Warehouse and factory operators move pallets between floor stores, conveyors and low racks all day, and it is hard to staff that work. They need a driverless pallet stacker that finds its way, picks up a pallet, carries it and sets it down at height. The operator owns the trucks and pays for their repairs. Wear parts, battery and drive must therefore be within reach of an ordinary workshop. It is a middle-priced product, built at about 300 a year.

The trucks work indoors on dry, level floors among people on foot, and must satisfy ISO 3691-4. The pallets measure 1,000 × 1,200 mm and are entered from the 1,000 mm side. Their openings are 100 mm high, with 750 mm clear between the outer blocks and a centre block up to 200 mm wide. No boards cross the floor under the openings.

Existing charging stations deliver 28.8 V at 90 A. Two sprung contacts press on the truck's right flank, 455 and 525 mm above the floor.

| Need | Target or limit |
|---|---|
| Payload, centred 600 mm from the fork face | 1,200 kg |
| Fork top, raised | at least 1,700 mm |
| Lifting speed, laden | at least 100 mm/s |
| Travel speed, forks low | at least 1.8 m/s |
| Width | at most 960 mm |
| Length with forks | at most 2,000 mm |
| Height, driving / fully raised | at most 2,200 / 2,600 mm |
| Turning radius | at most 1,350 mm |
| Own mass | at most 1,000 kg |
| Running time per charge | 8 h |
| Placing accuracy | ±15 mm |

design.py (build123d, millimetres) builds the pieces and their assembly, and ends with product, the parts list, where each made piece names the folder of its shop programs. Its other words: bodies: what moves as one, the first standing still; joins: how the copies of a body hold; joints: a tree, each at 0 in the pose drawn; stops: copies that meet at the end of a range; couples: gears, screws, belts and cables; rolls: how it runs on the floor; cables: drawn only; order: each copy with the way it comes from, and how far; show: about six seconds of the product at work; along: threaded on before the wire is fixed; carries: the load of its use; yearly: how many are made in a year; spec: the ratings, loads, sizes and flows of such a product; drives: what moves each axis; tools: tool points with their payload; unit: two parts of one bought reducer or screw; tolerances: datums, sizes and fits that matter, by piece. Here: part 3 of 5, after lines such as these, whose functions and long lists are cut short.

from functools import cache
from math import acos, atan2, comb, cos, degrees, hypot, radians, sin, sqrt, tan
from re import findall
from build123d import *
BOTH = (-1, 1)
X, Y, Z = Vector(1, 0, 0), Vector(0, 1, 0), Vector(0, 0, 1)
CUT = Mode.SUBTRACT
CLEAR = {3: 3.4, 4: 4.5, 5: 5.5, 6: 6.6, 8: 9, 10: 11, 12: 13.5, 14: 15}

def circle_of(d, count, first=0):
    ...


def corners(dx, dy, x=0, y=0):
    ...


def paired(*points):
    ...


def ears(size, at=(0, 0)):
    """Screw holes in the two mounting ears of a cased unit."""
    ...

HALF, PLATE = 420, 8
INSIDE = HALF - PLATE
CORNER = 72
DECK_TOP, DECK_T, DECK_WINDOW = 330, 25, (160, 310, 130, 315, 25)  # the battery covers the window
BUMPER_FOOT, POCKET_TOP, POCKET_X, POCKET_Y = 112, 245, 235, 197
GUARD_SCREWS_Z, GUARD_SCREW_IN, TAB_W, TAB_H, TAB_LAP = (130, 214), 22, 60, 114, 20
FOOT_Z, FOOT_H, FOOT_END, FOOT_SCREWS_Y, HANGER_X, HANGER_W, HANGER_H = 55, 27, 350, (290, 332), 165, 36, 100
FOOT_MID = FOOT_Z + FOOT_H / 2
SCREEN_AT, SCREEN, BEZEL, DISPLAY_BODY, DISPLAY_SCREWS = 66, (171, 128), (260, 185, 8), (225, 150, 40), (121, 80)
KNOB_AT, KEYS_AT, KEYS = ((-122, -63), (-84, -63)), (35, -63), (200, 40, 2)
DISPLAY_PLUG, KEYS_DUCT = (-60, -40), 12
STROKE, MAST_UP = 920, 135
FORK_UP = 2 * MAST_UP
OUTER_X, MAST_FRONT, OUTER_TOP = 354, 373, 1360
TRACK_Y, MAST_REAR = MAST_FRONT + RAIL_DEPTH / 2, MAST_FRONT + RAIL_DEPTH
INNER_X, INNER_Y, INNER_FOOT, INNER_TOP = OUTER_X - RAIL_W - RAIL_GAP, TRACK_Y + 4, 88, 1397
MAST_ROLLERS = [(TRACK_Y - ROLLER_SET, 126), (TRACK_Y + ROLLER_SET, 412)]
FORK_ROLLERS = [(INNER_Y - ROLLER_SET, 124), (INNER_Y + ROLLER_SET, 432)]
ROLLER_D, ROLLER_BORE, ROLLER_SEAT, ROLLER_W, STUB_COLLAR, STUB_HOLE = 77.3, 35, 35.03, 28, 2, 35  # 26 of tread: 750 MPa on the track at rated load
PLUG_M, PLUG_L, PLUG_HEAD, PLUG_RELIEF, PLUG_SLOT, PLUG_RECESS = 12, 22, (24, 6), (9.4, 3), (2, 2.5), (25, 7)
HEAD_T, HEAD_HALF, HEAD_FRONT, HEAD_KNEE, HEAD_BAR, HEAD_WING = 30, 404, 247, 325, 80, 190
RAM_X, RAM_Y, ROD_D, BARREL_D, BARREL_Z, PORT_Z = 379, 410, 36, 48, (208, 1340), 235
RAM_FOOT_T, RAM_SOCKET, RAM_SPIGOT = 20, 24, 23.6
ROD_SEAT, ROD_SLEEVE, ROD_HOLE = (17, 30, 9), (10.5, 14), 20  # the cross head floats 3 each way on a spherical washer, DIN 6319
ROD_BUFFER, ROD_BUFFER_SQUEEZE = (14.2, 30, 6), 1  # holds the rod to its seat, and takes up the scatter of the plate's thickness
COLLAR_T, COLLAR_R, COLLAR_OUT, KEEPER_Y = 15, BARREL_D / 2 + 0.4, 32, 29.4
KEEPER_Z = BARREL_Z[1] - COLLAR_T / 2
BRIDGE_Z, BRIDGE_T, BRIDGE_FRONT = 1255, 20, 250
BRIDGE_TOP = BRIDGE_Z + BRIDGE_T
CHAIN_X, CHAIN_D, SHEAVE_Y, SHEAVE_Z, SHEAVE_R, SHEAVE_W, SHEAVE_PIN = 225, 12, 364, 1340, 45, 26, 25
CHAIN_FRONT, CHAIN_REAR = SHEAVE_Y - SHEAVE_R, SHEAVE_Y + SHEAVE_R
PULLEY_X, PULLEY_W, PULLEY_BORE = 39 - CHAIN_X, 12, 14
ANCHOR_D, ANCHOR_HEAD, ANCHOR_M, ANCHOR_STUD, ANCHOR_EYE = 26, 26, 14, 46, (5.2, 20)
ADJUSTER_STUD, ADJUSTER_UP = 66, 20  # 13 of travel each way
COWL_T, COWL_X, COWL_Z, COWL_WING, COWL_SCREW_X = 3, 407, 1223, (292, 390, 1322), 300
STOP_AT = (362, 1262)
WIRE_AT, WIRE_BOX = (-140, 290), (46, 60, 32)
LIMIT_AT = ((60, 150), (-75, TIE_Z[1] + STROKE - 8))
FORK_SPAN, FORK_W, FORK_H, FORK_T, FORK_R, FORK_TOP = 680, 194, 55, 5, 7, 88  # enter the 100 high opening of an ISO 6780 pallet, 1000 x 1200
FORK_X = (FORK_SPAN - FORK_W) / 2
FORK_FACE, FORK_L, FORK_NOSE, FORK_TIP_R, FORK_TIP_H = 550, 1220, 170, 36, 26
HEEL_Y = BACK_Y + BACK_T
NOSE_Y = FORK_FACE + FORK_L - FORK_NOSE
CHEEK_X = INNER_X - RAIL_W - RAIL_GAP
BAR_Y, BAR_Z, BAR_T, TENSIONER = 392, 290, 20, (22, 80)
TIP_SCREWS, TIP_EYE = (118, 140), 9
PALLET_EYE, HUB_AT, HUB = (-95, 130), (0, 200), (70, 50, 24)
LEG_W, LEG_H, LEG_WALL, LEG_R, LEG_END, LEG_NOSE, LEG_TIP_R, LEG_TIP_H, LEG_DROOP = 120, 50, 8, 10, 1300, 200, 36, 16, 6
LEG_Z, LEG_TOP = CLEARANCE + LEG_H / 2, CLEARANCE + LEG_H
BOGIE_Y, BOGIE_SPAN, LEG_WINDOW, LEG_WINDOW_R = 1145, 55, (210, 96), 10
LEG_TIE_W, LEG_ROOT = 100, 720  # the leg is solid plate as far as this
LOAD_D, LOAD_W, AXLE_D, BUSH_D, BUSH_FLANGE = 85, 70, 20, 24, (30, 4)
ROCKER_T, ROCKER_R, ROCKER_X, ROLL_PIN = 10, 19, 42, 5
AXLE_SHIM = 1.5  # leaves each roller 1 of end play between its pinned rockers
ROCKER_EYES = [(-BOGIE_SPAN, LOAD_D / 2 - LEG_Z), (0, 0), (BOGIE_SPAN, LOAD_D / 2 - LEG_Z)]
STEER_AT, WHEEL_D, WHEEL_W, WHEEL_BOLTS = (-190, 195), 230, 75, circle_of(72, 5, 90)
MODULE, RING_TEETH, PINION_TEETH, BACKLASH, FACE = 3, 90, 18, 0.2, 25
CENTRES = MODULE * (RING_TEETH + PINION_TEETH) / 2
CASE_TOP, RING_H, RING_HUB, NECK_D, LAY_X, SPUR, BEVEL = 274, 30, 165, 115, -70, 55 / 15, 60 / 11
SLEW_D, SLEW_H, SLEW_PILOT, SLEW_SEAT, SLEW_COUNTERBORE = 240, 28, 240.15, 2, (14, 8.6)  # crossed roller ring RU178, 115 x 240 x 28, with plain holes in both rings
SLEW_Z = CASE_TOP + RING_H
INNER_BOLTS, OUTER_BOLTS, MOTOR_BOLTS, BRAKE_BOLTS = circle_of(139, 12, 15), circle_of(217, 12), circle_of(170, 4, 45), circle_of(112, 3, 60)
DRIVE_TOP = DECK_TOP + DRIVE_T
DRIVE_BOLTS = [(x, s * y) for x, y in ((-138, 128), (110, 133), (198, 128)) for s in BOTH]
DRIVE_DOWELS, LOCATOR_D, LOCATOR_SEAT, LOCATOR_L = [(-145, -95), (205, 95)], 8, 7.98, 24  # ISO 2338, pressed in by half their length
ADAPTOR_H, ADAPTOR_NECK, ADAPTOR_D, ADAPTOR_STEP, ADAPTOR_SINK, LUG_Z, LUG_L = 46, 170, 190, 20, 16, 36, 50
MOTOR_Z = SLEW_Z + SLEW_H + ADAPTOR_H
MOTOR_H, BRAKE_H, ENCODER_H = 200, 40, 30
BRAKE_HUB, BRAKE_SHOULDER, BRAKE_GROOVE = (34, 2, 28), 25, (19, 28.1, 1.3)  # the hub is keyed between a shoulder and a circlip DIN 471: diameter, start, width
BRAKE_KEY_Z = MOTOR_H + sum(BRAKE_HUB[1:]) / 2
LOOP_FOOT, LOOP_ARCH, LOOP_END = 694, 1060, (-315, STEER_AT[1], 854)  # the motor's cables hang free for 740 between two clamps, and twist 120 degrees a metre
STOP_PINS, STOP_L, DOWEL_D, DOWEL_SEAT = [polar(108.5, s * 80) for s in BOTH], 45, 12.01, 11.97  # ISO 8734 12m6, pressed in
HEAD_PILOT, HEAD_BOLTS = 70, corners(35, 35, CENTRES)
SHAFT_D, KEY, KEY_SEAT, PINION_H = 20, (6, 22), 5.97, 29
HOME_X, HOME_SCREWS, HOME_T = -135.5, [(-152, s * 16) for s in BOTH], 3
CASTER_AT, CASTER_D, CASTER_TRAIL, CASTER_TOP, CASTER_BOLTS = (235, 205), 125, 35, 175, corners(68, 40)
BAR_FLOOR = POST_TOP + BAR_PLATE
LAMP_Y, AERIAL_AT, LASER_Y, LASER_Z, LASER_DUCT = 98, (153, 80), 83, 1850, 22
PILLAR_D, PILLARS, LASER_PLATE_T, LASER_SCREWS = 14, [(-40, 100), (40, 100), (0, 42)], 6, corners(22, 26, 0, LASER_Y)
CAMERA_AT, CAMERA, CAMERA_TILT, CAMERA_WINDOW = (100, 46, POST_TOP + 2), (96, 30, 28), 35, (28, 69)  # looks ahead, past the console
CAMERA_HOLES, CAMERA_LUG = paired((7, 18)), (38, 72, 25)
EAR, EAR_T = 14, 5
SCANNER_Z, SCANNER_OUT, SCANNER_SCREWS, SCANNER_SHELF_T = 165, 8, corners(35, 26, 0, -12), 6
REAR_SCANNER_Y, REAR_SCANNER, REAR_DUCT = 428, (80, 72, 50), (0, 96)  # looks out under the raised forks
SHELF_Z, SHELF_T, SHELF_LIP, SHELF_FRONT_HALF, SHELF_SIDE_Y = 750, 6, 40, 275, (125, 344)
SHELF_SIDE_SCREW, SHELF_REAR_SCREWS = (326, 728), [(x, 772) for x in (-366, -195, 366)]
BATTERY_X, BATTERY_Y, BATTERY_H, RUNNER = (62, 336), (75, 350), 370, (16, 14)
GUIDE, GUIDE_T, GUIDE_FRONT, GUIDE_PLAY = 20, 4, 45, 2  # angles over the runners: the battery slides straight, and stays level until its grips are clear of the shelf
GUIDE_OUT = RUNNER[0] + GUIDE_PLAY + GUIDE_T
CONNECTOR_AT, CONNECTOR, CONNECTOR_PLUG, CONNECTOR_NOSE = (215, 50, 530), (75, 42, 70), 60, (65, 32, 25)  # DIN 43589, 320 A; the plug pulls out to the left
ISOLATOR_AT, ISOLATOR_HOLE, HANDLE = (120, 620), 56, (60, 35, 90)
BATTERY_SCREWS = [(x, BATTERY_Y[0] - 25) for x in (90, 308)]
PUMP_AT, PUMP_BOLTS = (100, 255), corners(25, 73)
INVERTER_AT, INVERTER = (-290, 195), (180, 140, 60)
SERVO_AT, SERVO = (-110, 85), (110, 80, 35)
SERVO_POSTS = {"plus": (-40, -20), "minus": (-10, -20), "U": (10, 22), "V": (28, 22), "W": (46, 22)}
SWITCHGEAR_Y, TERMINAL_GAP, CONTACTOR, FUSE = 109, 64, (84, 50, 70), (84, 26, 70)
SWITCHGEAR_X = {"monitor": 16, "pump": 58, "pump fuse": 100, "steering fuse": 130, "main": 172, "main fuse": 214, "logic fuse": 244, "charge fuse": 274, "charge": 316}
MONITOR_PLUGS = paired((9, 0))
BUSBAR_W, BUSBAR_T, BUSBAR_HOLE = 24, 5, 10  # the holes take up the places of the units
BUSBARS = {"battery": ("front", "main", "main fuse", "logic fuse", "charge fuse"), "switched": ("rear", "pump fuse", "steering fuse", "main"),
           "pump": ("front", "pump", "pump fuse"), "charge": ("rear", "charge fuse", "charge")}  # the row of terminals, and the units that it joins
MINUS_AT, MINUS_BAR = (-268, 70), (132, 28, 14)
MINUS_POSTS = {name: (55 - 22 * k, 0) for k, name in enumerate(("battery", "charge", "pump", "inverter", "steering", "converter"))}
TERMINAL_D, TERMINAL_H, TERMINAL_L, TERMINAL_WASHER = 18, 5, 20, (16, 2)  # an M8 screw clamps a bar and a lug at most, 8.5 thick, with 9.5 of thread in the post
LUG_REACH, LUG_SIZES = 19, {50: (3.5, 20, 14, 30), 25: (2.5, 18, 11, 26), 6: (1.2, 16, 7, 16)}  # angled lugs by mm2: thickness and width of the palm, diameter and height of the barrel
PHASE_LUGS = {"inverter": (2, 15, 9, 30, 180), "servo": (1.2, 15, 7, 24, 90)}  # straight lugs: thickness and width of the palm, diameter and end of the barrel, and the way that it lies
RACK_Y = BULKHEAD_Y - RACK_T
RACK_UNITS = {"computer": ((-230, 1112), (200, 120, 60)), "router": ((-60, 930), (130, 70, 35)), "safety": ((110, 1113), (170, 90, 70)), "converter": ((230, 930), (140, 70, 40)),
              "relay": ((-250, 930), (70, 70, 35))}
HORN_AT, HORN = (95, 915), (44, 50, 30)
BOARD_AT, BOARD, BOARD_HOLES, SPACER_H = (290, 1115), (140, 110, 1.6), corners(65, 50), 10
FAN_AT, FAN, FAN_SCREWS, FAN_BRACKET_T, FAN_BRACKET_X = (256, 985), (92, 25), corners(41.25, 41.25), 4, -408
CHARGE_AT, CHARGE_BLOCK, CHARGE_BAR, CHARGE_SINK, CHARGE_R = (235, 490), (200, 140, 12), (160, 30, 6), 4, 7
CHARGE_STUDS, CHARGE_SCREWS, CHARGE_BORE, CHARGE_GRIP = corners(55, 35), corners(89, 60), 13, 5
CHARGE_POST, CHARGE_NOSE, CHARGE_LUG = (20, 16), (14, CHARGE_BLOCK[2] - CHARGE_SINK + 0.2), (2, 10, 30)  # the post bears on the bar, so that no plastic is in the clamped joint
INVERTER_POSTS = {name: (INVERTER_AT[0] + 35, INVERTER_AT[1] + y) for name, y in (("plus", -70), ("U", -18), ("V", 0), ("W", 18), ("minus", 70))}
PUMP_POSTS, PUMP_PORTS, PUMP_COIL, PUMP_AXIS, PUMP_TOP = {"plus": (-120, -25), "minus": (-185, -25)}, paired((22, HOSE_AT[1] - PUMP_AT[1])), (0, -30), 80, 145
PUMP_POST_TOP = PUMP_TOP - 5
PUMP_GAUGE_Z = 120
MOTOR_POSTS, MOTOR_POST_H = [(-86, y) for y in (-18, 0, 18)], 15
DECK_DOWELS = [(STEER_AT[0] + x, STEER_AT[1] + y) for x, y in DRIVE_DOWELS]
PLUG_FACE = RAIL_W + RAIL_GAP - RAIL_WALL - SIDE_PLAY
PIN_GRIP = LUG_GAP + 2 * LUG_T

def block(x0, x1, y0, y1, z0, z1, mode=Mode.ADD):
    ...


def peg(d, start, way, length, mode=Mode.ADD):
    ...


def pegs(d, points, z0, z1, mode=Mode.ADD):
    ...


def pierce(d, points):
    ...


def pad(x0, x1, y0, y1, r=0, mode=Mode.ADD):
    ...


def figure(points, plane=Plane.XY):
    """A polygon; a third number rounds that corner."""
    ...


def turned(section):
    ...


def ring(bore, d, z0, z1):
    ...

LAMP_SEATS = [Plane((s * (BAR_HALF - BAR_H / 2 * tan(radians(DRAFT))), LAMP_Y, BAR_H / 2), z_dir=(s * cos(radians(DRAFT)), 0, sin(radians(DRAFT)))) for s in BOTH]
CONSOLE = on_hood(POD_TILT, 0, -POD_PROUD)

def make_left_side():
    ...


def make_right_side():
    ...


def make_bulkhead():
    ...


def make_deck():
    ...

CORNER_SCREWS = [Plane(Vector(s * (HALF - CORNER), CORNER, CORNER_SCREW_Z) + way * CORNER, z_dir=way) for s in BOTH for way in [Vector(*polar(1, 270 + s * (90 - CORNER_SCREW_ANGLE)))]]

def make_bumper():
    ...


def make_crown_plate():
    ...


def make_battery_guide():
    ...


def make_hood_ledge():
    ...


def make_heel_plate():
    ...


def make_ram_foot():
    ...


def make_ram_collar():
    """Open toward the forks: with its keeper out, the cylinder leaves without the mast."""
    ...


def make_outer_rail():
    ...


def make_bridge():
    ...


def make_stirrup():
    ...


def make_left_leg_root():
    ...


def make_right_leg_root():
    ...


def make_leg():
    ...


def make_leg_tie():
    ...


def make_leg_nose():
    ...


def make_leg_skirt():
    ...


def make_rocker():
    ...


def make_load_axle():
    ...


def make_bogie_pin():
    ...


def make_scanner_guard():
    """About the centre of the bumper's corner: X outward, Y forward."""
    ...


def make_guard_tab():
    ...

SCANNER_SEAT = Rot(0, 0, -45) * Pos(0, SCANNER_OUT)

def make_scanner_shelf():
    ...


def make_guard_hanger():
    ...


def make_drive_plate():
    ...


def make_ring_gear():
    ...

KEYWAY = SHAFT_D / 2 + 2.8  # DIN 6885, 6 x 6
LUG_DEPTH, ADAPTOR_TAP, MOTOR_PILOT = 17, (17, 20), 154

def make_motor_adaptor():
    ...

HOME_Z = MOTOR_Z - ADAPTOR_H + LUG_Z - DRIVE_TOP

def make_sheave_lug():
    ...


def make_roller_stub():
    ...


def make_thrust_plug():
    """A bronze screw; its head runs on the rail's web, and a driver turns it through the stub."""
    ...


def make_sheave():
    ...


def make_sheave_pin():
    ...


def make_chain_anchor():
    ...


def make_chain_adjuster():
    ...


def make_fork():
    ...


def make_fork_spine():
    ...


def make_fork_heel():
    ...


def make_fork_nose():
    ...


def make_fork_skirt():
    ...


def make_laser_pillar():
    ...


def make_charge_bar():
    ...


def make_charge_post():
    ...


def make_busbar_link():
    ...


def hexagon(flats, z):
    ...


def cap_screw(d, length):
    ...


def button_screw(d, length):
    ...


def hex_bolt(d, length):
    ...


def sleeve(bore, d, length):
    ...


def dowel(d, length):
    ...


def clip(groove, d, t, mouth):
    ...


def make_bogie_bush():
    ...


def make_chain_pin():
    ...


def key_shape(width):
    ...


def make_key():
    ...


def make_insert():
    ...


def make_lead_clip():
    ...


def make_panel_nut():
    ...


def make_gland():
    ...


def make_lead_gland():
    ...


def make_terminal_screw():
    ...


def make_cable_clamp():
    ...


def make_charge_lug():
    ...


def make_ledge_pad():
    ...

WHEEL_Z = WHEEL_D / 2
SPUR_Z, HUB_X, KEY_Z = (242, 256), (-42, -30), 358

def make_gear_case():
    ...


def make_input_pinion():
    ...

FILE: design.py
def make_lay_shaft():
    with BuildPart() as part:
        revolve(turned([(0, 174), (22, 174), (28, 192.5), (24, 192.5), (24, SPUR_Z[0]), (109.6, SPUR_Z[0]), (109.6, SPUR_Z[1]), (0, SPUR_Z[1])]), Axis.Z)
    return part.part


def make_wheel_shaft():
    with BuildPart() as part:
        revolve(turned([(0, -104), (36, -104), (36, -97.8), (142, -97.8), (142, -84), (116, -81.7), (110, -88), (44, -88), (44, -54.2), (36, -54.2), (36, HUB_X[0]), (100, HUB_X[0]),
                        (100, HUB_X[1]), (39.96, HUB_X[1]), (39.96, -20), (0, -20)]), Axis.Z)
        pegs(12, WHEEL_BOLTS, *HUB_X, CUT)
    return part.part


def make_wheel_centre():
    w = WHEEL_W / 2
    with BuildPart() as part:
        revolve(turned([(40, HUB_X[1]), (150, HUB_X[1]), (165, -w), (190, -w), (190, w), (174, w), (160, -17), (40, -17)]), Axis.Z)
        pegs(CLEAR[12], WHEEL_BOLTS, -w, w, CUT)
    return part.part


def make_drive_tyre():
    with BuildPart() as part:
        revolve(ring(190, WHEEL_D, -WHEEL_W / 2, WHEEL_W / 2), Axis.Z)
        fillet(part.faces().filter_by(GeomType.CYLINDER).sort_by(SortBy.AREA)[-1].edges().filter_by(GeomType.CIRCLE), 6)
    return part.part


def make_slew_inner():
    with BuildPart() as part:
        revolve(turned([(NECK_D, 0), (176, 0), (176, 8), (188, SLEW_H / 2), (176, SLEW_H - 8), (176, SLEW_H), (NECK_D, SLEW_H)]), Axis.Z)
        pegs(CLEAR[8], INNER_BOLTS, 0, SLEW_H, CUT)
    return part.part


def make_slew_outer():
    with BuildPart() as part:
        revolve(turned([(177, 0), (SLEW_D, 0), (SLEW_D, SLEW_H - 0.6), (SLEW_D - 1.2, SLEW_H), (177, SLEW_H), (177, SLEW_H - 8.4), (188.2, SLEW_H / 2), (177, 8.4)]), Axis.Z)
        pegs(CLEAR[8], OUTER_BOLTS, 0, SLEW_H, CUT)
        pegs(SLEW_COUNTERBORE[0], OUTER_BOLTS, 0, SLEW_COUNTERBORE[1], CUT)
    return part.part


def make_motor_stator():
    with BuildPart() as part:
        revolve(turned([(0, -4), (MOTOR_PILOT - 0.04, -4), (MOTOR_PILOT - 0.04, 0), (ADAPTOR_D, 0), (ADAPTOR_D, 12), (132, 12), (132, MOTOR_H), (0, MOTOR_H)]), Axis.Z)
        for z in range(30, MOTOR_H - 10, 16):
            pegs(142, [(0, 0)], z, z + 5)
        block(-102, -60, -36, 36, MOTOR_H - 70, MOTOR_H - 10)
        pegs(8, MOTOR_POSTS, MOTOR_H - 10, MOTOR_H - 10 + MOTOR_POST_H)
        pegs(80.8, [(0, 0)], 25, MOTOR_H - 25, CUT)
        pegs(SHAFT_D + 0.1, [(0, 0)], -4, MOTOR_H, CUT)
        pegs(BRAKE_SHOULDER + 0.1, [(0, 0)], MOTOR_H - 25, MOTOR_H, CUT)
        pegs(CLEAR[8], MOTOR_BOLTS, 0, 12, CUT)
        pegs(6, BRAKE_BOLTS, MOTOR_H - 14, MOTOR_H, CUT)
    return part.part


def make_motor_rotor():
    end, top = KEY_Z - 14 - MOTOR_Z, MOTOR_H + BRAKE_H + ENCODER_H - 8
    shoulder, seat_end, (groove, z, w) = MOTOR_H + BRAKE_HUB[1], MOTOR_H + BRAKE_HUB[2] + 5, BRAKE_GROOVE
    with BuildPart() as part:
        revolve(turned([(0, end), (SHAFT_D, end), (SHAFT_D, 25.2), (34, 25.2), (34, 40), (80, 40), (80, MOTOR_H - 40), (34, MOTOR_H - 40), (34, MOTOR_H - 25.2), (BRAKE_SHOULDER, MOTOR_H - 25.2),
                        (BRAKE_SHOULDER, shoulder), (SHAFT_D, shoulder), (SHAFT_D, seat_end - 1), (SHAFT_D - 2, seat_end), (12, seat_end), (12, top), (0, top)]), Axis.Z)
        revolve(ring(groove, SHAFT_D, MOTOR_H + z, MOTOR_H + z + w), Axis.Z, mode=CUT)
        for key_z in (KEY_Z - MOTOR_Z, BRAKE_KEY_Z):
            add(Pos(0, 0, key_z) * key_shape(KEY_SEAT), mode=CUT)
    return part.part


ENCODER_SCREWS, ENCODER_PLUGS, ENCODER_PLUG_Y, ENCODER_PLUG_Z = paired((36, 0)), (-13, 13), 36, 18


def make_brake():
    with BuildPart() as part:
        pegs(127, [(0, 0)], 0, BRAKE_H)
        pegs(98, [(0, 0)], 5.8, 16.2, CUT)
        pegs(BRAKE_HUB[0] + 6, [(0, 0)], 0, BRAKE_H, CUT)
        pegs(CLEAR[6], BRAKE_BOLTS, 0, BRAKE_H, CUT)
        pegs(4, ENCODER_SCREWS, BRAKE_H - 10, BRAKE_H, CUT)
        peg(10, (0, -62, 28), -Y, 10)
    return part.part


def make_brake_disc():
    # The disc floats on the splines of its keyed hub; both are drawn as one
    hub, foot, top = BRAKE_HUB
    with BuildPart() as part:
        revolve(turned([(SHAFT_D, foot), (hub, foot), (hub, 6), (95, 6), (95, 16), (hub, 16), (hub, top), (SHAFT_D, top)]), Axis.Z)
        block(0, KEYWAY, -KEY[0] / 2, KEY[0] / 2, foot, top, CUT)
    return part.part


def make_motor_encoder():
    with BuildPart() as part:
        pegs(58, [(0, 0)], 0, ENCODER_H)
        block(-42, 42, -8, 8, 0, 3)
        pegs(12.1, [(0, 0)], 0, ENCODER_H - 6, CUT)
        pegs(CLEAR[4], ENCODER_SCREWS, 0, 3, CUT)
        for x in ENCODER_PLUGS:
            peg(12, (x, 0, ENCODER_PLUG_Z), Y, ENCODER_PLUG_Y)
    return part.part


PINION_Z = CASE_TOP - 2
SERVO_FOOT, SERVO_TOP, SERVO_CORE, SERVO_SHAFT = 90, 215, (30, 115, 165), 14
PLANETARY, SUN_D, PLANET_D, PLANETS_Z = 40, 12, 22, (24, 58)  # both stages drawn as one


def make_steering_gearbox():
    nose = PINION_Z + PINION_H + 3 - DRIVE_TOP
    with BuildPart() as part:
        with BuildSketch():
            RectangleRounded(86, 86, 6)
            pierce(CLEAR[6], [(x - CENTRES, y) for x, y in HEAD_BOLTS])
        extrude(amount=10)
        pegs(HEAD_PILOT - 0.04, [(0, 0)], nose, 0)
        chamfer(part.faces().sort_by(Axis.Z)[0].edges(), 1)
        pegs(80, [(0, 0)], 10, SERVO_FOOT)
        roof = PLANETS_Z[1] + 0.1
        revolve(turned([(0, nose), (30.1, nose), (30.1, 11.9), (60, 11.9), (60, roof), (30, roof), (30, SERVO_FOOT), (0, SERVO_FOOT)]), Axis.Z, mode=CUT)
    return part.part


def make_steering_stator():
    core, low, high = SERVO_CORE
    with BuildPart() as part:
        with BuildSketch(Plane.XY.offset(SERVO_FOOT)):
            RectangleRounded(60, 60, 8)
        extrude(amount=SERVO_TOP - SERVO_FOOT - 15)
        pegs(16, paired((14, 0)), SERVO_TOP - 15, SERVO_TOP)
        pegs(core + 0.8, [(0, 0)], low - 10, high + 10, CUT)
        pegs(SERVO_SHAFT + 0.1, [(0, 0)], SERVO_FOOT, high + 26, CUT)
    return part.part


def make_steering_rotor():
    core, low, high = SERVO_CORE
    with BuildPart() as part:
        pegs(SUN_D, [(0, 0)], PLANETS_Z[0] + 1, PLANETS_Z[1] + 2)
        pegs(SERVO_SHAFT, [(0, 0)], PLANETS_Z[1] + 2, high + 24)
        pegs(22, [(0, 0)], low - 9.8, high + 9.8)
        pegs(core, [(0, 0)], low, high)
    return part.part


def make_steering_shaft():
    foot, seat = PINION_Z + 1 - DRIVE_TOP, PINION_Z + PINION_H - DRIVE_TOP
    with BuildPart() as part:
        revolve(turned([(0, foot), (SHAFT_D - 2, foot), (SHAFT_D, foot + 1), (SHAFT_D, seat), (30, seat), (30, 12), (58, 12), (58, PLANETS_Z[0]), (0, PLANETS_Z[0])]), Axis.Z)
        pegs(PLANET_D, circle_of(SUN_D + PLANET_D + 0.6, 3), *PLANETS_Z)
        add(Pos(0, 0, seat - PINION_H / 2) * key_shape(KEY_SEAT), mode=CUT)
        pegs(6, [(0, 0)], foot, foot + 16, CUT)
    return part.part


# Caster and load rollers
def make_caster_plate():
    with BuildPart() as part:
        with BuildSketch(Plane.XY.offset(CASTER_TOP - 8)):
            RectangleRounded(162, 104, 10)
            pierce(CLEAR[10], CASTER_BOLTS)
        extrude(amount=8)
        revolve(turned([(70.2, CASTER_TOP - 22), (100, CASTER_TOP - 22), (100, CASTER_TOP - 8), (84, CASTER_TOP - 8), (84, CASTER_TOP - 16), (70.2, CASTER_TOP - 16)]), Axis.Z)
    return part.part


def make_caster_fork():
    # Its spring gives on a step, so that the drive wheel keeps its load; swing arm and spring are drawn as one with the fork
    axle = CASTER_D / 2
    with BuildPart() as part:
        revolve(turned([(0, CASTER_TOP - 30), (90, CASTER_TOP - 30), (90, CASTER_TOP - 22.2), (70, CASTER_TOP - 22.2), (70, CASTER_TOP - 15.9), (83, CASTER_TOP - 15.9),
                        (83, CASTER_TOP - 8.1), (0, CASTER_TOP - 8.1)]), Axis.Z)
        extrude(figure([(-35, CASTER_TOP - 30), (CASTER_TRAIL - 15, axle - 22, 15), (CASTER_TRAIL + 24, axle - 22, 15), (40, CASTER_TOP - 30)], Plane.YZ), 11.8, both=True)
        peg(20, (-50, CASTER_TRAIL, axle), X, 100)
        for s in BOTH:
            peg(32, (s * 44.2, CASTER_TRAIL, axle), s * X, 5.8)
    return part.part


def make_caster_wheel():
    with BuildPart() as part:
        revolve(turned([(20.1, 12), (CASTER_D, 12), (CASTER_D, 50), (95, 50), (88, 44), (20.1, 44)]), Axis.Z)
        fillet(part.faces().filter_by(GeomType.CYLINDER).sort_by(SortBy.AREA)[-1].edges().filter_by(GeomType.CIRCLE), 4)
    return part.part


def make_load_roller():
    w, seat = LOAD_W / 2, 46.985  # 6204, pressed in
    with BuildPart() as part:
        revolve(turned([(seat, -w), (LOAD_D, -w), (LOAD_D, w), (seat, w), (seat, w - 14), (41, w - 14), (41, 14 - w), (seat, 14 - w)]), Axis.Z)
        fillet(part.faces().filter_by(GeomType.CYLINDER).sort_by(SortBy.AREA)[-1].edges().filter_by(GeomType.CIRCLE), 3)
    return part.part


def make_roller_inner():
    with BuildPart() as part:
        revolve(turned([(ROLLER_BORE, 0), (48, 0), (48, 6), (56, ROLLER_W / 2), (48, ROLLER_W - 6), (48, ROLLER_W), (ROLLER_BORE, ROLLER_W)]), Axis.Z)
    return part.part


def make_roller_outer():
    with BuildPart() as part:
        revolve(turned([(48.4, 0), (ROLLER_D - 2, 0), (ROLLER_D, 1), (ROLLER_D, ROLLER_W - 1), (ROLLER_D - 2, ROLLER_W), (48.4, ROLLER_W), (48.4, ROLLER_W - 6.1), (56.2, ROLLER_W / 2), (48.4, 6.1)]), Axis.Z)
    return part.part


# Hydraulics
RAM_FLOOR, RAM_COLLAR = 260, 20
RAM_GLAND = RAM_FLOOR + RAM_COLLAR + STROKE
BLEED_PORT, BLEED_BOSS, BLEED_THREAD = 3, (14, BARREL_D / 2 + 7), 7  # right under the gland, where the air gathers
BLEED_Z = RAM_GLAND - 2
PORT_Y, PORT_FACE, PORT_THREAD = 3 - BARREL_D / 2, 22, 14  # G1/4 port, ISO 1179-1: the burst valve seals on its spot face

ROD_L = INNER_TOP - ROD_SEAT[2] - RAM_FLOOR
ROD_SLEEVE_L = ROD_SEAT[2] + HEAD_T + ROD_BUFFER[2] - ROD_BUFFER_SQUEEZE


def make_ram_barrel():
    foot, top = BARREL_Z
    end, (boss, face) = foot - RAM_FOOT_T, BLEED_BOSS
    with BuildPart() as part:
        revolve(turned([(0, end), (RAM_SPIGOT - 2, end), (RAM_SPIGOT, end + 1), (RAM_SPIGOT, foot), (BARREL_D, foot), (BARREL_D, top - 3), (BARREL_D - 6, top), (ROD_D + 0.1, top),
                        (ROD_D + 0.1, RAM_GLAND), (40, RAM_GLAND), (40, RAM_FLOOR), (0, RAM_FLOOR)]), Axis.Z)
        peg(PORT_FACE, (0, PORT_Y, PORT_Z), -Y, BARREL_D / 2, CUT)
        peg(13.2, (0, PORT_Y, PORT_Z), Y, PORT_THREAD, CUT)  # G1/4
        peg(6, (0, 3, PORT_Z), -Y, BARREL_D, CUT)
        pegs(6, [(0, 0)], PORT_Z, RAM_FLOOR, CUT)
        pegs(10, [(0, 0)], end, foot + 7, CUT)
        peg(boss, (0, face, BLEED_Z), -Y, BLEED_THREAD + 2)
        peg(6, (0, face, BLEED_Z), -Y, BLEED_THREAD, CUT)
        peg(BLEED_PORT, (0, face, BLEED_Z), -Y, face, CUT)
    return part.part


def make_ram_rod():
    with BuildPart() as part:
        revolve(turned([(0, 0), (39.9, 0), (39.9, RAM_COLLAR), (ROD_D, RAM_COLLAR), (ROD_D, ROD_L), (0, ROD_L)]), Axis.Z)
        pegs(10, [(0, 0)], ROD_L - 25, ROD_L, CUT)
        for s in BOTH:  # flats let oil and air past the stop collar
            block(-ROD_D / 2, ROD_D / 2, s * (ROD_D / 2 + 0.5), s * ROD_D, 0, RAM_COLLAR, CUT)
    return part.part


def make_bleed_screw():
    """Its head shuts the boss with a bonded seal."""
    with BuildPart() as part:
        pegs(6, [(0, 0)], 1 - BLEED_THREAD, 0)
        pegs(12, [(0, 0)], 0, 1)
        extrude(hexagon(10, 1), 4)
    return part.part


VALVE_L = 70


def make_burst_valve():
    # The NBR profile ring in its shoulder is drawn as one with the body
    with BuildPart() as part:
        revolve(turned([(0, -12), (13.2, -12), (13.2, 0), (20, 0), (20, VALVE_L - 10), (14, VALVE_L - 10), (14, VALVE_L), (0, VALVE_L)]), Axis.Z)
        extrude(hexagon(22, VALVE_L - 22), 12)
        pegs(6, [(0, 0)], -12, VALVE_L, CUT)
    return part.part


def make_pump_block():
    with BuildPart() as part:
        block(-40, 40, -60, 60, 0, PUMP_TOP)
        block(-40, 40, -84, 84, 0, 8)
        pegs(CLEAR[6], PUMP_BOLTS, 0, 8, CUT)
        pegs(17, PUMP_PORTS, PUMP_TOP, PUMP_TOP + 12)
        pegs(34, [PUMP_COIL], PUMP_TOP, PUMP_TOP + 45)  # lowering valve, with a manual release
        peg(20, (0, 60, PUMP_GAUGE_Z), Y, 22)  # relief valve, set to 160 bar
        peg(22, (0, -60, PUMP_GAUGE_Z), -Y, 30)  # pressure sensor
    return part.part


def make_pump_motor():
    with BuildPart() as part:
        peg(115, (-40, 0, PUMP_AXIS), -X, 190)
        fillet(part.faces().sort_by(Axis.X)[0].edges(), 10)
        pegs(TERMINAL_D, PUMP_POSTS.values(), PUMP_AXIS, PUMP_POST_TOP)
        pegs(8, PUMP_POSTS.values(), PUMP_POST_TOP - TERMINAL_L, PUMP_POST_TOP, CUT)
    return part.part


def make_oil_tank():
    """Holds 3.5 l; the two cylinders take 1.9 l."""
    length, wall, (y0, y1), (z0, z1) = 218, 3, (-80, 60), (8, 142)
    with BuildPart() as part:
        with BuildSketch(Plane.YZ.offset(40)):
            pad(y0, y1, z0, z1, 16)
        extrude(amount=length)
        fillet(part.faces().sort_by(Axis.X)[-1].edges(), 8)
        with BuildSketch(Plane.YZ.offset(40 + wall)):
            pad(y0 + wall, y1 - wall, z0 + wall, z1 - wall, 16 - wall)
        extrude(amount=length - 3 * wall, mode=CUT)
        pegs(36, [(length, -30)], z1, z1 + 18)  # filler and breather
    return part.part


# Electrics
def make_battery():
    (x0, x1), (y0, y1), (runner, runner_h) = BATTERY_X, BATTERY_Y, RUNNER
    (x, y, z), (w, deep, length), (grip, grip_y, grip_z), mid = CONNECTOR_AT, CONNECTOR, HANDLE, sum(BATTERY_X) / 2
    knob_y, knob_z = ISOLATOR_AT[0], ISOLATOR_AT[1] - DECK_TOP
    with BuildPart() as part:
        with BuildSketch():
            pad(x0, x1, y0, y1, 8)
        extrude(amount=BATTERY_H)
        with BuildSketch():
            pad(x0 - runner, x1 + runner, y0, y1, 12)  # runners, shod with polyethylene
        extrude(amount=runner_h)
        block(x0 + 15, x1 - 15, y0 - 37, y0, 0, 6)
        pegs(CLEAR[8], BATTERY_SCREWS, 0, 6, CUT)
        for pocket in (x0 + 40, x1 - 70):
            block(pocket, pocket + 30, y0 + 80, y1 - 80, BATTERY_H - 25, BATTERY_H, CUT)  # grips
        peg(20, (mid - grip - 10, grip_y, grip_z), X, 2 * grip + 20)  # handle
        for s in BOTH:
            peg(14, (mid + s * grip, y0, grip_z), -Y, y0 - grip_y)
        block(x, x + length, y - deep / 2, y0, z - DECK_TOP - w / 2, z - DECK_TOP + w / 2)  # socket
        with BuildSketch(Plane((x, y, z - DECK_TOP), x_dir=Z, z_dir=X)):
            RectangleRounded(*CONNECTOR_NOSE[:2], 4)
        extrude(amount=CONNECTOR_NOSE[2] + 1, mode=CUT)
        peg(20, (x1, knob_y, knob_z), X, INSIDE - 18 - x1)  # isolator, turned through the side plate
        peg(44, (INSIDE - 18, knob_y, knob_z), -X, 8)
        block(INSIDE - 18, INSIDE - 2, knob_y - 6, knob_y + 6, knob_z - 20, knob_z + 20)
    return part.part


def make_battery_plug():
    """Pulled out, it leaves the socket free for a service charger."""
    w, deep, _ = CONNECTOR
    with BuildPart() as part:
        with BuildSketch():
            RectangleRounded(w, deep, 6)
        extrude(amount=CONNECTOR_PLUG)
        with BuildSketch():
            RectangleRounded(*CONNECTOR_NOSE[:2], 4)
        extrude(amount=-CONNECTOR_NOSE[2])
    return part.part


def cased_unit(size, fins=0, plugs=(), posts=(), post_d=TERMINAL_WASHER[0]):
    """A case on two screwed ears. plugs: (x, side, height) of M12 sockets on its long sides; posts: terminals on top, tapped M8."""
    w, h, high = size
    with BuildPart() as part:
        with BuildSketch():
            RectangleRounded(w + 2 * EAR, h, 4)
            pierce(CLEAR[5], ears(size))
        extrude(amount=EAR_T)
        with BuildSketch():
            RectangleRounded(w, h - 2, 4)
        extrude(amount=high)
        for k in range(fins):
            x = w * ((k + 1) / (fins + 1) - 0.5)
            block(x - 3, x + 3, -h, h, high - 8, high, CUT)
        for x, side, z in plugs:
            peg(12, (x, 0, z), side * Y, h / 2 + PLUG_OUT)
        if posts:
            pegs(post_d, posts, high, high + TERMINAL_H)
            pegs(8, posts, high + TERMINAL_H - TERMINAL_L, high + TERMINAL_H, CUT)
    return part.part


PLUG_Z, PLUG_OUT = 16, 10


def row(count, pitch, side, z=PLUG_Z, x=0):
    return [(x + pitch * (k - (count - 1) / 2), side, z) for k in range(count)]


PLUGS = {"computer": row(5, 40, -1), "router": row(6, 20, 1), "safety": row(6, 20, -1, x=-20) + row(8, 20, -1, 50) + row(3, 30, 1), "converter": row(4, 30, 1), "horn": row(1, 0, 1),
         "servo": row(3, 18, 1, x=-28), "inverter": row(2, 20, -1, x=-45) + row(3, 20, -1, x=55), "hub": row(2, 40, -1) + row(2, 40, 1), "height": row(1, 0, 1), "rear scanner": row(1, 0, -1),
         "relay": row(2, 40, -1) + row(1, 0, 1)}


def make_computer():
    return cased_unit(RACK_UNITS["computer"][1], 13, PLUGS["computer"])


def make_router():
    return cased_unit(RACK_UNITS["router"][1], 0, PLUGS["router"])


def make_safety_controller():
    return cased_unit(RACK_UNITS["safety"][1], 3, PLUGS["safety"])


def make_converter():
    return cased_unit(RACK_UNITS["converter"][1], 9, PLUGS["converter"])


def make_brake_relay():
    return cased_unit(RACK_UNITS["relay"][1], 0, PLUGS["relay"])


def make_horn():
    with BuildPart() as part:
        add(cased_unit(HORN, 0, PLUGS["horn"]))
        pegs(34, [(0, 0)], HORN[2] - 6, HORN[2], CUT)
    return part.part


INVERTER_TERMINALS, SWITCHGEAR_TERMINALS = [(y - INVERTER_AT[1], INVERTER_AT[0] - x) for x, y in INVERTER_POSTS.values()], paired((TERMINAL_GAP / 2, 0))


def make_inverter():
    return cased_unit(INVERTER, 0, PLUGS["inverter"], INVERTER_TERMINALS)


def make_servo_drive():
    return cased_unit(SERVO, 0, PLUGS["servo"], list(SERVO_POSTS.values()))


def make_contactor():
    with BuildPart() as part:
        add(cased_unit(CONTACTOR, 0, (), SWITCHGEAR_TERMINALS, TERMINAL_D))
        pegs(12, [(0, 0)], CONTACTOR[2], CONTACTOR[2] + PLUG_OUT)  # socket of the coil
    return part.part


def make_fuse():
    with BuildPart() as part:
        add(cased_unit(FUSE, 0, (), SWITCHGEAR_TERMINALS, TERMINAL_D))
        block(-18, 18, -10, 10, FUSE[2], FUSE[2] + 10)
    return part.part


def make_charge_monitor():
    with BuildPart() as part:
        add(cased_unit(FUSE, 0, (), SWITCHGEAR_TERMINALS, TERMINAL_D))
        pegs(12, MONITOR_PLUGS, FUSE[2], FUSE[2] + PLUG_OUT)  # sockets of the sense lead and of the isolated outputs
    return part.part


def make_minus_busbar():
    return cased_unit(MINUS_BAR, 0, (), list(MINUS_POSTS.values()), TERMINAL_D)


def make_sensor_hub():
    return cased_unit(HUB, 0, PLUGS["hub"])


def make_wire_encoder():
    with BuildPart() as part:
        add(cased_unit(WIRE_BOX, 0, PLUGS["height"]))
        pegs(10, [(0, 0)], WIRE_BOX[2], WIRE_BOX[2] + 8)
    return part.part


def make_wire_eye():
    with BuildPart() as part:
        pegs(6, [(0, 0)], -12, 0)
        extrude(hexagon(10, 0), 5)
        pegs(5, [(0, 0)], 5, 16)
    return part.part


def make_fan():
    size, deep = FAN
    with BuildPart() as part:
        with BuildSketch():
            RectangleRounded(size, size, 5)
            Circle(size / 2 - 2, mode=CUT)
            pierce(CLEAR[4], FAN_SCREWS)
        extrude(amount=deep)
        pegs(36, [(0, 0)], 0, deep - 2)
        block(-size / 2, size / 2, -2, 2, 0, 3)
        with PolarLocations(29, 7):
            with Locations((0, 0, 13)):
                Box(28, 20, 1.5, rotation=(38, 0, 0))
    return part.part


SWITCH_L = 42


def make_barrel_sensor():
    """M12 x 1 housing; its face on z = 0."""
    with BuildPart() as part:
        pegs(12, [(0, 0)], 0, SWITCH_L - 6)
        pegs(9, [(0, 0)], 0, SWITCH_L)
    return part.part


def make_tip_sensor():
    with BuildPart() as part:
        block(-8, 8, TIP_SCREWS[0] - 6, FORK_NOSE - 12, 4 - FORK_TIP_H, 0)
        peg(8, (0, FORK_NOSE - 12, -FORK_TIP_H / 2), Y, 5)
        pegs(4, [(0, y) for y in TIP_SCREWS], -10, 0, CUT)
    return part.part


SCANNER_H = SCANNER_Z - BUMPER_FOOT


def make_scanner():
    with BuildPart() as part:
        extrude(figure([(-50, -48, 6), (50, -48, 6), (50, 50, 48), (-50, 50, 48)]), -SCANNER_H)
        pegs(16, [(0, 0)], 0, 20)
        pegs(5, SCANNER_SCREWS, -10, 0, CUT)
    return part.part


def make_scanner_window():
    with BuildPart() as part:
        revolve(turned([(0, -SCANNER_H), (84, -SCANNER_H), (72, -SCANNER_H - 26), (0, -SCANNER_H - 26)]), Axis.Z)
    return part.part


def make_rear_scanner():
    return cased_unit(REAR_SCANNER, 0, PLUGS["rear scanner"])


def make_rear_scanner_window():
    foot = REAR_SCANNER[2]
    with BuildPart() as part:
        revolve(turned([(0, foot), (56, foot), (64, foot + 26), (0, foot + 26)]), Axis.Z)
    return part.part


def make_laser_base():
    with BuildPart() as part:
        with BuildSketch():
            RectangleRounded(100, 100, 24)
        extrude(amount=20)
        pegs(5, [(x, y - LASER_Y) for x, y in LASER_SCREWS], 0, 10, CUT)
        pegs(16, [(0, 0)], -14, 0)
    return part.part


def make_laser_body():
    with BuildPart() as part:
        with BuildSketch(Plane.XY.offset(20)):
            RectangleRounded(98, 98, 24)
        with BuildSketch(Plane.XY.offset(52)):
            RectangleRounded(84, 84, 32)
        loft()
        pegs(60, [(0, 0)], 52, 64)
    return part.part


def make_laser_window():
    with BuildPart() as part:
        pegs(56, [(0, 0)], 64, 107)
    return part.part


def make_laser_cap():
    with BuildPart() as part:
        revolve(turned([(0, 107), (58, 107), (68, 111), (66, 115), (0, 116)]), Axis.Z)
    return part.part


def make_depth_camera():
    w, h, high = CAMERA
    with BuildPart() as part:
        block(-w / 2, w / 2, -h / 2, h / 2, 0, high)
        pegs(12, paired((20, 0)), -3, 0)
        for y, z in CAMERA_HOLES:
            peg(4, (w / 2, y, z), -X, 10, CUT)
    return part.part


def make_lamp():
    with BuildPart() as part:
        pegs(56, [(0, 0)], 0, 26)
        fillet(part.faces().sort_by(Axis.Z)[-1].edges(), 16)
        pegs(22, [(0, 0)], -14, 0)
    return part.part


def make_aerial():
    with BuildPart() as part:
        revolve(turned([(0, -14), (12, -14), (12, 0), (20, 0), (20, 10), (12, 14), (12, 32), (26, 36), (24, 72), (16, 78), (0, 78)]), Axis.Z)
    return part.part


BUTTON_L = 32


def make_stop_button():
    with BuildPart() as part:
        revolve(turned([(0, -BUTTON_L), (22, -BUTTON_L), (22, 0), (28, 0), (28, 7), (18, 7), (18, 13), (36, 13), (36, 20), (26, 25), (0, 26)]), Axis.Z)
    return part.part


def make_key_switch():
    with BuildPart() as part:
        revolve(turned([(0, -BUTTON_L), (22, -BUTTON_L), (22, 0), (29, 0), (29, 8), (24, 11), (0, 11)]), Axis.Z)
        block(-3, 3, -11, 11, 11, 24)
    return part.part


def make_joystick():
    with BuildPart() as part:
        revolve(turned([(0, -BUTTON_L), (22, -BUTTON_L), (22, 0), (34, 0), (34, 5), (14, 14), (9, 16), (9, 24), (20, 28), (20, 33), (0, 35)]), Axis.Z)
    return part.part


def make_display():
    (w, h, t), (bw, bh, deep) = BEZEL, DISPLAY_BODY
    with BuildPart() as part:
        with BuildSketch():
            RectangleRounded(w, h, 10)
        extrude(amount=t)
        chamfer(part.faces().sort_by(Axis.Z)[-1].edges(), 1.5)
        block(-bw / 2, bw / 2, -bh / 2, bh / 2, -deep, 0)
        block(-SCREEN[0] / 2 - 1.2, SCREEN[0] / 2 + 1.2, -SCREEN[1] / 2 - 1.2, SCREEN[1] / 2 + 1.2, t - 2, t, CUT)
        pegs(4, corners(*DISPLAY_SCREWS), 0, t - 1.5, CUT)
        pegs(12, [DISPLAY_PLUG], -deep - 10, -deep)
    return part.part


def make_screen():
    with BuildPart() as part:
        block(-SCREEN[0] / 2, SCREEN[0] / 2, -SCREEN[1] / 2, SCREEN[1] / 2, BEZEL[2] - 2, BEZEL[2] - 0.5)
    return part.part


def make_key_strip():
    w, h, t = KEYS
    with BuildPart() as part:
        with BuildSketch():
            RectangleRounded(w, h, 5)
        extrude(amount=t)
        with BuildSketch(Plane.XY.offset(t)):
            with GridLocations(w / 5, 0, 5, 1):
                RectangleRounded(28, 24, 5)
        extrude(amount=1.5)
    return part.part


# Places
def seat(point, way, x_dir=None):
    return Plane(point, x_dir=x_dir, z_dir=way).location


def flank(x):
    """For a plate drawn in (y, z), from x toward +x."""
    return Plane.YZ.offset(x).location


def facing(y):
    """For a plate drawn in (x, z), from y toward the bumper."""
    return Plane.XZ.offset(-y).location


def flanks(x, t):
    return [flank(-x - t), flank(x)]


def on_level(points, z, way=Z):
    return [seat((p[0], p[1], z), way, X) for p in points]


def on_front(points, y):
    return [facing(y) * Pos(p[0], p[1]) for p in points]


MAST, FORKS, STEER = Pos(0, 0, MAST_UP), Pos(0, 0, FORK_UP), Pos(*STEER_AT)
WHEEL = STEER * seat((0, 0, WHEEL_Z), X, Y)
PINION = STEER * Pos(CENTRES, 0) * Rot(0, 0, 180 / PINION_TEETH)
CASTER = Pos(*CASTER_AT)
LEG_NOSES = [Pos(s * FORK_X, LEG_END, LEG_Z) * Rot(-LEG_DROOP, 0, 0) * Pos(0, 0, LEG_H / 2 - FORK_T) for s in BOTH]
FORK_NOSES = [FORKS * Pos(s * FORK_X, NOSE_Y, FORK_TOP - FORK_T) for s in BOTH]
BOGIES = [seat((s * FORK_X, BOGIE_Y, LEG_Z), X, Y) for s in BOTH]
AXLES = [bogie * Pos(*ROCKER_EYES[k]) for bogie in BOGIES for k in (0, 2)]
AXLE_ENDS = [axle * Rot(90 - 90 * s, 0, 0) * Pos(0, 0, LOAD_W / 2) for axle in AXLES for s in BOTH]
ROLL_PINS = [bogie * Pos(*ROCKER_EYES[k], s * ROCKER_X) * Rot(-90, 0, 0) * Pos(0, 0, -16) for k in (0, 2, 1) for bogie in BOGIES for s in BOTH]
STUBS = [MAST * seat((s * INNER_X, *p), s * X) for s in BOTH for p in MAST_ROLLERS] + [FORKS * seat((s * CHEEK_X, *p), s * X) for s in BOTH for p in FORK_ROLLERS]
PINS = [MAST * seat((s * (CHAIN_X - PIN_GRIP / 2), SHEAVE_Y, SHEAVE_Z), s * X, s * Y) for s in BOTH]
PULLEY = MAST * seat((PULLEY_X - PULLEY_W / 2, SHEAVE_Y, SHEAVE_Z), X)
ANCHOR_SEATS = [Pos(s * CHAIN_X, CHAIN_FRONT, BRIDGE_TOP) for s in BOTH] + [FORKS * Pos(s * CHAIN_X, CHAIN_REAR, BAR_Z + BAR_T) for s in BOTH]
ANCHORS = ANCHOR_SEATS[:2] + [place * Pos(0, 0, ADJUSTER_UP) for place in ANCHOR_SEATS[2:]]
CHAIN_PINS = [place * seat((-ANCHOR_D / 2, 0, ANCHOR_EYE[1]), X, -Y) for place in ANCHORS]
LOCK_NUTS = [place * Pos(0, 0, -BAR_T - 12.8) * Rot(180, 0, 0) for place in ANCHOR_SEATS[:2]] + ANCHOR_SEATS[2:]
RAM_SEATS = on_level(paired((RAM_X, RAM_Y)), BARREL_Z[0] - RAM_FOOT_T, -Z)
ROD_ENDS = [MAST * place for place in on_level(paired((RAM_X, RAM_Y)), RAM_FLOOR + ROD_L)]
THRUST_PLUGS = [place * Pos(0, 0, PLUG_FACE - PLUG_HEAD[1]) for place in STUBS]
CLAMPS = [STEER * Pos(0, 0, LOOP_FOOT), Pos(LOOP_END) * Rot(0, 0, 180)]
REAR_EYE = Pos(0, REAR_SCANNER_Y, LEG_TOP)
FOOT_SCREWS = [seat((s * HALF, y, FOOT_MID), s * X) for y in FOOT_SCREWS_Y for s in BOTH]
SHELF_SIDE_SCREWS = [seat((s * HALF, *SHELF_SIDE_SCREW), s * X) for s in BOTH]
CORNERS = [Pos(s * (HALF - CORNER), CORNER) for s in BOTH]
SCANNER_SHELVES = [corner * Pos(0, 0, SCANNER_Z) * Rot(0, 0, turn) for corner, turn in zip(CORNERS, (180, -90))]
SCANNERS = [shelf * SCANNER_SEAT for shelf in SCANNER_SHELVES]
TAB_Z, TAB_IN = sum(GUARD_SCREWS_Z) / 2, TAB_W / 2 - TAB_LAP
TABS = [place * Pos(POCKET_Y + TAB_IN, TAB_Z) for place in flanks(INSIDE - PLATE, PLATE)] + [seat((s * (POCKET_X - TAB_IN), (1.5 - s / 2) * PLATE, TAB_Z), s * Y, -s * X) for s in BOTH]
STOPS = [seat((s * COWL_X, *STOP_AT), s * X) for s in BOTH]
LAMPS = [Pos(0, 0, BAR_FLOOR) * plane.location for plane in LAMP_SEATS]
KNOBS = [CONSOLE.location * Pos(*p) for p in KNOB_AT]
DISPLAY, LASER = CONSOLE.location * Pos(0, SCREEN_AT), Pos(0, LASER_Y, LASER_Z)
HOME = STEER * seat((HOME_X + 6, 0, DRIVE_TOP + HOME_Z + 3), -X, Y)
LIMITS = on_front(LIMIT_AT, MAST_FRONT + 2)
PALLET = FORKS * facing(HEEL_Y + 1) * Pos(*PALLET_EYE)
RACK = {name: facing(RACK_Y) * Pos(*at) for name, (at, _) in RACK_UNITS.items()}
BOARD_PLACE = facing(RACK_Y - SPACER_H) * Pos(*BOARD_AT)
PUMP, CHARGE = Pos(*PUMP_AT, SHELF_Z), flank(HALF) * Pos(*CHARGE_AT)
FAN_PLACE = flank(FAN_BRACKET_X + FAN_BRACKET_T) * Pos(*FAN_AT)
CHARGE_FACE = CHARGE_BLOCK[2] - CHARGE_SINK
CHARGE_POSTS = [CHARGE * Pos(u, v, CHARGE_FACE - CHARGE_NOSE[1]) for u, v in CHARGE_STUDS]
CHARGE_HEADS = [CHARGE * Pos(u, v, CHARGE_FACE + CHARGE_BAR[2]) for u, v in CHARGE_STUDS]
CHARGE_LUGS = [seat((post * Pos(0, 0, -CHARGE_POST[1])).position, -X, across) for post, across in zip(CHARGE_POSTS, (Z, -Y))]
ALONG, OVER = Rot(0, 0, 90), Rot(180, 0, 0)
SWITCHGEAR = {name: Pos(x, SWITCHGEAR_Y, SHELF_Z) * ALONG for name, x in SWITCHGEAR_X.items()}
BATTERY_PLUG = seat(CONNECTOR_AT, -X, Z)
TERMINALS = {  # the face that the lowest bar or lug lies on
    **{f"{name} {side}": Pos(x, SWITCHGEAR_Y + s * TERMINAL_GAP / 2, SHELF_Z + CONTACTOR[2] + TERMINAL_H) for name, x in SWITCHGEAR_X.items() for s, side in zip(BOTH, ("front", "rear"))},
    **{f"{name} return": Pos(*MINUS_AT, SHELF_Z) * Pos(*p, MINUS_BAR[2] + TERMINAL_H) for name, p in MINUS_POSTS.items()},
    **{f"pump {pole}": PUMP * Pos(*p, PUMP_POST_TOP) for pole, p in PUMP_POSTS.items()},
    **{f"inverter {pole}": Pos(*p, SHELF_Z + INVERTER[2] + TERMINAL_H) for pole, p in INVERTER_POSTS.items()},
    **{f"servo {pole}": Pos(*SERVO_AT, SHELF_Z) * Pos(*p, SERVO[2] + TERMINAL_H) for pole, p in SERVO_POSTS.items()},
}
WIRED = {  # the lugs on each terminal: mm2, and the way that the barrel lies
    "main fuse rear": [(50, 90)], "main rear": [(50, 90)], "pump rear": [(50, 90)], "pump plus": [(50, 90)], "pump minus": [(50, 90)], "inverter plus": [(50, 0)], "inverter minus": [(50, 180)],
    "battery return": [(50, -90)], "pump return": [(50, -90)], "inverter return": [(50, -90)], "charge return": [(25, -90)], "monitor front": [(25, 180)], "monitor rear": [(25, 180)],
    "charge front": [(25, 0), (6, -90)], "steering fuse front": [(6, -90)], "logic fuse rear": [(6, 60), (6, 120)], "servo plus": [(6, -90)], "servo minus": [(6, 90)],
    "steering return": [(6, 90)], "converter return": [(6, 90)],
}


def stack(terminal):
    """Places of the lugs on a terminal, and last of its screw."""
    barred = any(terminal == f"{u} {side}" for side, *units in BUSBARS.values() for u in units)
    place, places = TERMINALS[terminal] * Pos(0, 0, BUSBAR_T * barred), []
    for size, angle in WIRED.get(terminal, ()):
        places.append(place * Rot(0, 0, angle))
        place *= Pos(0, 0, LUG_SIZES[size][0])
    if terminal[-1] in "UVW":
        t, *_, angle = PHASE_LUGS[terminal[:-2]]
        return [place * Rot(0, 0, angle), place * Pos(0, 0, t)]
    return [*places, place]


BUSBAR_AT = {name: TERMINALS[f"{first} {side}"] for name, (side, first, *_) in BUSBARS.items()}
LUGS = {size: [place for name, lugs in WIRED.items() for (own, _), place in zip(lugs, stack(name)) if own == size] for size in LUG_SIZES}

if __name__ == "__main__":
    leg, leg_nose, leg_skirt, heel_plate, ram_foot, ram_collar, outer_rail = make_leg(), make_leg_nose(), make_leg_skirt(), make_heel_plate(), make_ram_foot(), make_ram_collar(), make_outer_rail()
    rocker, load_axle, bogie_pin, load_roller, caster_wheel = make_rocker(), make_load_axle(), make_bogie_pin(), make_load_roller(), make_caster_wheel()
    guard, guard_tab, scanner_shelf, hanger, scanner, scanner_window = make_scanner_guard(), make_guard_tab(), make_scanner_shelf(), make_guard_hanger(), make_scanner(), make_scanner_window()
    stub, plug, roller_inner, roller_outer, lug, sheave = make_roller_stub(), make_thrust_plug(), make_roller_inner(), make_roller_outer(), make_sheave_lug(), make_sheave()
    sheave_pin, anchor, barrel, ram_rod, burst_valve, gland = make_sheave_pin(), make_chain_anchor(), make_ram_barrel(), make_ram_rod(), make_burst_valve(), make_gland()
    fork, spine, fork_nose, fork_skirt, tip_sensor = make_fork(), make_fork_spine(), make_fork_nose(), make_fork_skirt(), make_tip_sensor()
    key, panel_nut, barrel_sensor, contactor, charge_bar, chain_pin = make_key(), make_panel_nut(), make_barrel_sensor(), make_contactor(), make_charge_bar(), make_chain_pin()
    insert, pillar, lamp, aerial, stop_button, lead_clip, adjuster = make_insert(), make_laser_pillar(), make_lamp(), make_aerial(), make_stop_button(), make_lead_clip(), make_chain_adjuster()
    guide, ledge, ledge_pad, heel, bush, bleed_screw = make_battery_guide(), make_hood_ledge(), make_ledge_pad(), make_fork_heel(), make_bogie_bush(), make_bleed_screw()
    cable_clamp, fuse, charge_post, charge_lug = make_cable_clamp(), make_fuse(), make_charge_post(), make_charge_lug()
    lead_gland, busbar_link, terminal_screw = make_lead_gland(), make_busbar_link(), make_terminal_screw()
    assembly = Compound(children=[
        facing(MAST_FRONT) * make_bulkhead(),  # Bulkhead-1
        flank(-HALF) * make_left_side(),  # Left side-1
        flank(INSIDE) * make_right_side(),  # Right side-1
        Pos(0, 0, DECK_TOP - DECK_T) * make_deck(),  # Deck-1
        Location() * make_bumper(),  # Bumper-1
        Location() * make_crown_plate(),  # Crown plate-1
        *[seat((0, MAST_REAR + (1 + s) * PLATE / 2, 0), -s * Y, s * X) * heel_plate for s in BOTH],  # Heel plate
        *[Pos(0, 0, BARREL_Z[0] - (1 + s) * RAM_FOOT_T / 2) * Rot(0, 90 - 90 * s, 0) * ram_foot for s in BOTH],  # Ram foot
        *[Pos(s * RAM_X, RAM_Y, KEEPER_Z - s * COLLAR_T / 2) * Rot(0, 90 - 90 * s, 0) * ram_collar for s in BOTH],  # Ram collar
        *[Pos(s * OUTER_X, TRACK_Y, LEG_TOP) * Rot(0, 0, 90 + 90 * s) * outer_rail for s in BOTH],  # Outer rail
        Pos(0, 0, BRIDGE_Z) * make_bridge(),  # Bridge-1
        CASTER * Pos(0, 0, CASTER_TOP) * make_stirrup(),  # Stirrup-1
        seat((-FORK_X, MAST_FRONT, LEG_Z), Z, Y) * make_left_leg_root(),  # Left leg root-1
        seat((FORK_X, MAST_FRONT, LEG_Z), -Z, Y) * make_right_leg_root(),  # Right leg root-1
        *[Pos(s * FORK_X, LEG_ROOT, LEG_Z) * ALONG * leg for s in BOTH],  # Leg
        Pos(0, MAST_FRONT + LEG_TIE_W / 2, LEG_Z) * make_leg_tie(),  # Leg tie-1
        *[place * leg_nose for place in LEG_NOSES],  # Leg nose
        *[place * leg_skirt for place in LEG_NOSES],  # Leg skirt
        *[place * hanger for place in on_front(paired((HANGER_X, FOOT_Z)), 2 * PLATE)],  # Guard hanger
        *[seat((x + s * GUIDE_OUT, y, DECK_TOP + GUIDE), -s * Y, -s * X) * guide for s, x, y in zip(BOTH, BATTERY_X, (GUIDE_FRONT, BATTERY_Y[1]))],  # Battery guide
        *[plane.location * button_screw(8, 12) for plane in CORNER_SCREWS],  # Corner screw

        *[bogie * Pos(0, 0, s * ROCKER_X - ROCKER_T / 2) * rocker for bogie in BOGIES for s in BOTH],  # Rocker
        *[bogie * ALONG * bogie_pin for bogie in BOGIES],  # Bogie pin
        *[bogie * Rot(90 - 90 * s, 0, 0) * Pos(0, 0, LEG_W / 2 - LEG_WALL) * bush for bogie in BOGIES for s in BOTH],  # Bogie bush
        *[axle * ALONG * load_axle for axle in AXLES],  # Load axle
        *[axle * load_roller for axle in AXLES],  # Load roller
        *[end * Pos(0, 0, -14) * sleeve(AXLE_D, 28.6, 14) for end in AXLE_ENDS],  # Load bearing inner
        *[end * Pos(0, 0, -14) * sleeve(29.2, 47, 14) for end in AXLE_ENDS],  # Load bearing outer
        *[end * sleeve(AXLE_D + 0.1, 28, AXLE_SHIM) for end in AXLE_ENDS],  # Axle shim
        *[place * sleeve(3, ROLL_PIN, 32) for place in ROLL_PINS],  # Roll pin
        CASTER * make_caster_plate(),  # Caster plate-1
        CASTER * make_caster_fork(),  # Caster fork-1

        *[CASTER * seat((0, CASTER_TRAIL, CASTER_D / 2), s * X) * caster_wheel for s in BOTH],  # Caster wheel
        *[CASTER * place * cap_screw(10, 20) for place in on_level(CASTER_BOLTS, CASTER_TOP - 8, -Z)],  # Caster screw

        STEER * Pos(0, 0, DECK_TOP) * make_drive_plate(),  # Drive plate-1
        *[STEER * place * cap_screw(12, 40) for place in on_level(DRIVE_BOLTS, DRIVE_TOP)],  # Drive plate screw
        *[place * dowel(LOCATOR_D, LOCATOR_L) for place in on_level(DECK_DOWELS, DECK_TOP - LOCATOR_L / 2)],  # Drive plate dowel
        STEER * Pos(0, 0, SLEW_Z) * make_slew_outer(),  # Slewing ring outer-1
        STEER * Pos(0, 0, SLEW_Z) * make_slew_inner(),  # Slewing ring inner-1
        *[STEER * place * cap_screw(8, 35) for place in on_level(OUTER_BOLTS, SLEW_Z + SLEW_COUNTERBORE[1], -Z)],  # Slewing ring screw
        STEER * Pos(0, 0, CASE_TOP) * make_ring_gear(),  # Ring gear-1
        STEER * Pos(0, 0, SLEW_Z + SLEW_H) * make_motor_adaptor(),  # Motor adaptor-1
        *[STEER * place * cap_screw(8, 100) for place in on_level(INNER_BOLTS, MOTOR_Z - ADAPTOR_SINK)],  # Gear case screw
        STEER * seat((LUG_DEPTH - ADAPTOR_D / 2, 0, DRIVE_TOP + HOME_Z), -X) * dowel(DOWEL_D, LUG_L),  # Steering lug-1
        *[STEER * place * dowel(DOWEL_D, STOP_L) for place in on_level(STOP_PINS, DECK_TOP + SLEW_SEAT)],  # Steering stop
        STEER * make_gear_case(),  # Gear case-1
        STEER * make_input_pinion(),  # Input pinion-1
        STEER * Pos(LAY_X, 0) * make_lay_shaft(),  # Lay shaft-1
        WHEEL * make_wheel_shaft(),  # Wheel shaft-1
        WHEEL * make_wheel_centre(),  # Drive wheel centre-1
        WHEEL * make_drive_tyre(),  # Drive tyre-1
        *[WHEEL * Pos(x, y, -17) * hex_bolt(12, 25) for x, y in WHEEL_BOLTS],  # Wheel bolt
        STEER * Pos(0, 0, MOTOR_Z) * make_motor_stator(),  # Traction stator-1
        STEER * Pos(0, 0, MOTOR_Z) * make_motor_rotor(),  # Traction rotor-1
        *[STEER * place * cap_screw(8, 25) for place in on_level(MOTOR_BOLTS, MOTOR_Z + 12)],  # Motor screw
        *[place * key for place in (STEER * Pos(0, 0, KEY_Z), PINION * Pos(0, 0, PINION_Z + PINION_H / 2), STEER * Pos(0, 0, MOTOR_Z + BRAKE_KEY_Z))],  # Key
        STEER * Pos(0, 0, MOTOR_Z + MOTOR_H) * make_brake(),  # Brake-1
        STEER * Pos(0, 0, MOTOR_Z + MOTOR_H) * make_brake_disc(),  # Brake disc-1
        STEER * Pos(0, 0, MOTOR_Z + MOTOR_H + BRAKE_GROOVE[1] + 0.05) * clip(BRAKE_GROOVE[0], 24.2, 1.2, 3),  # Brake circlip-1
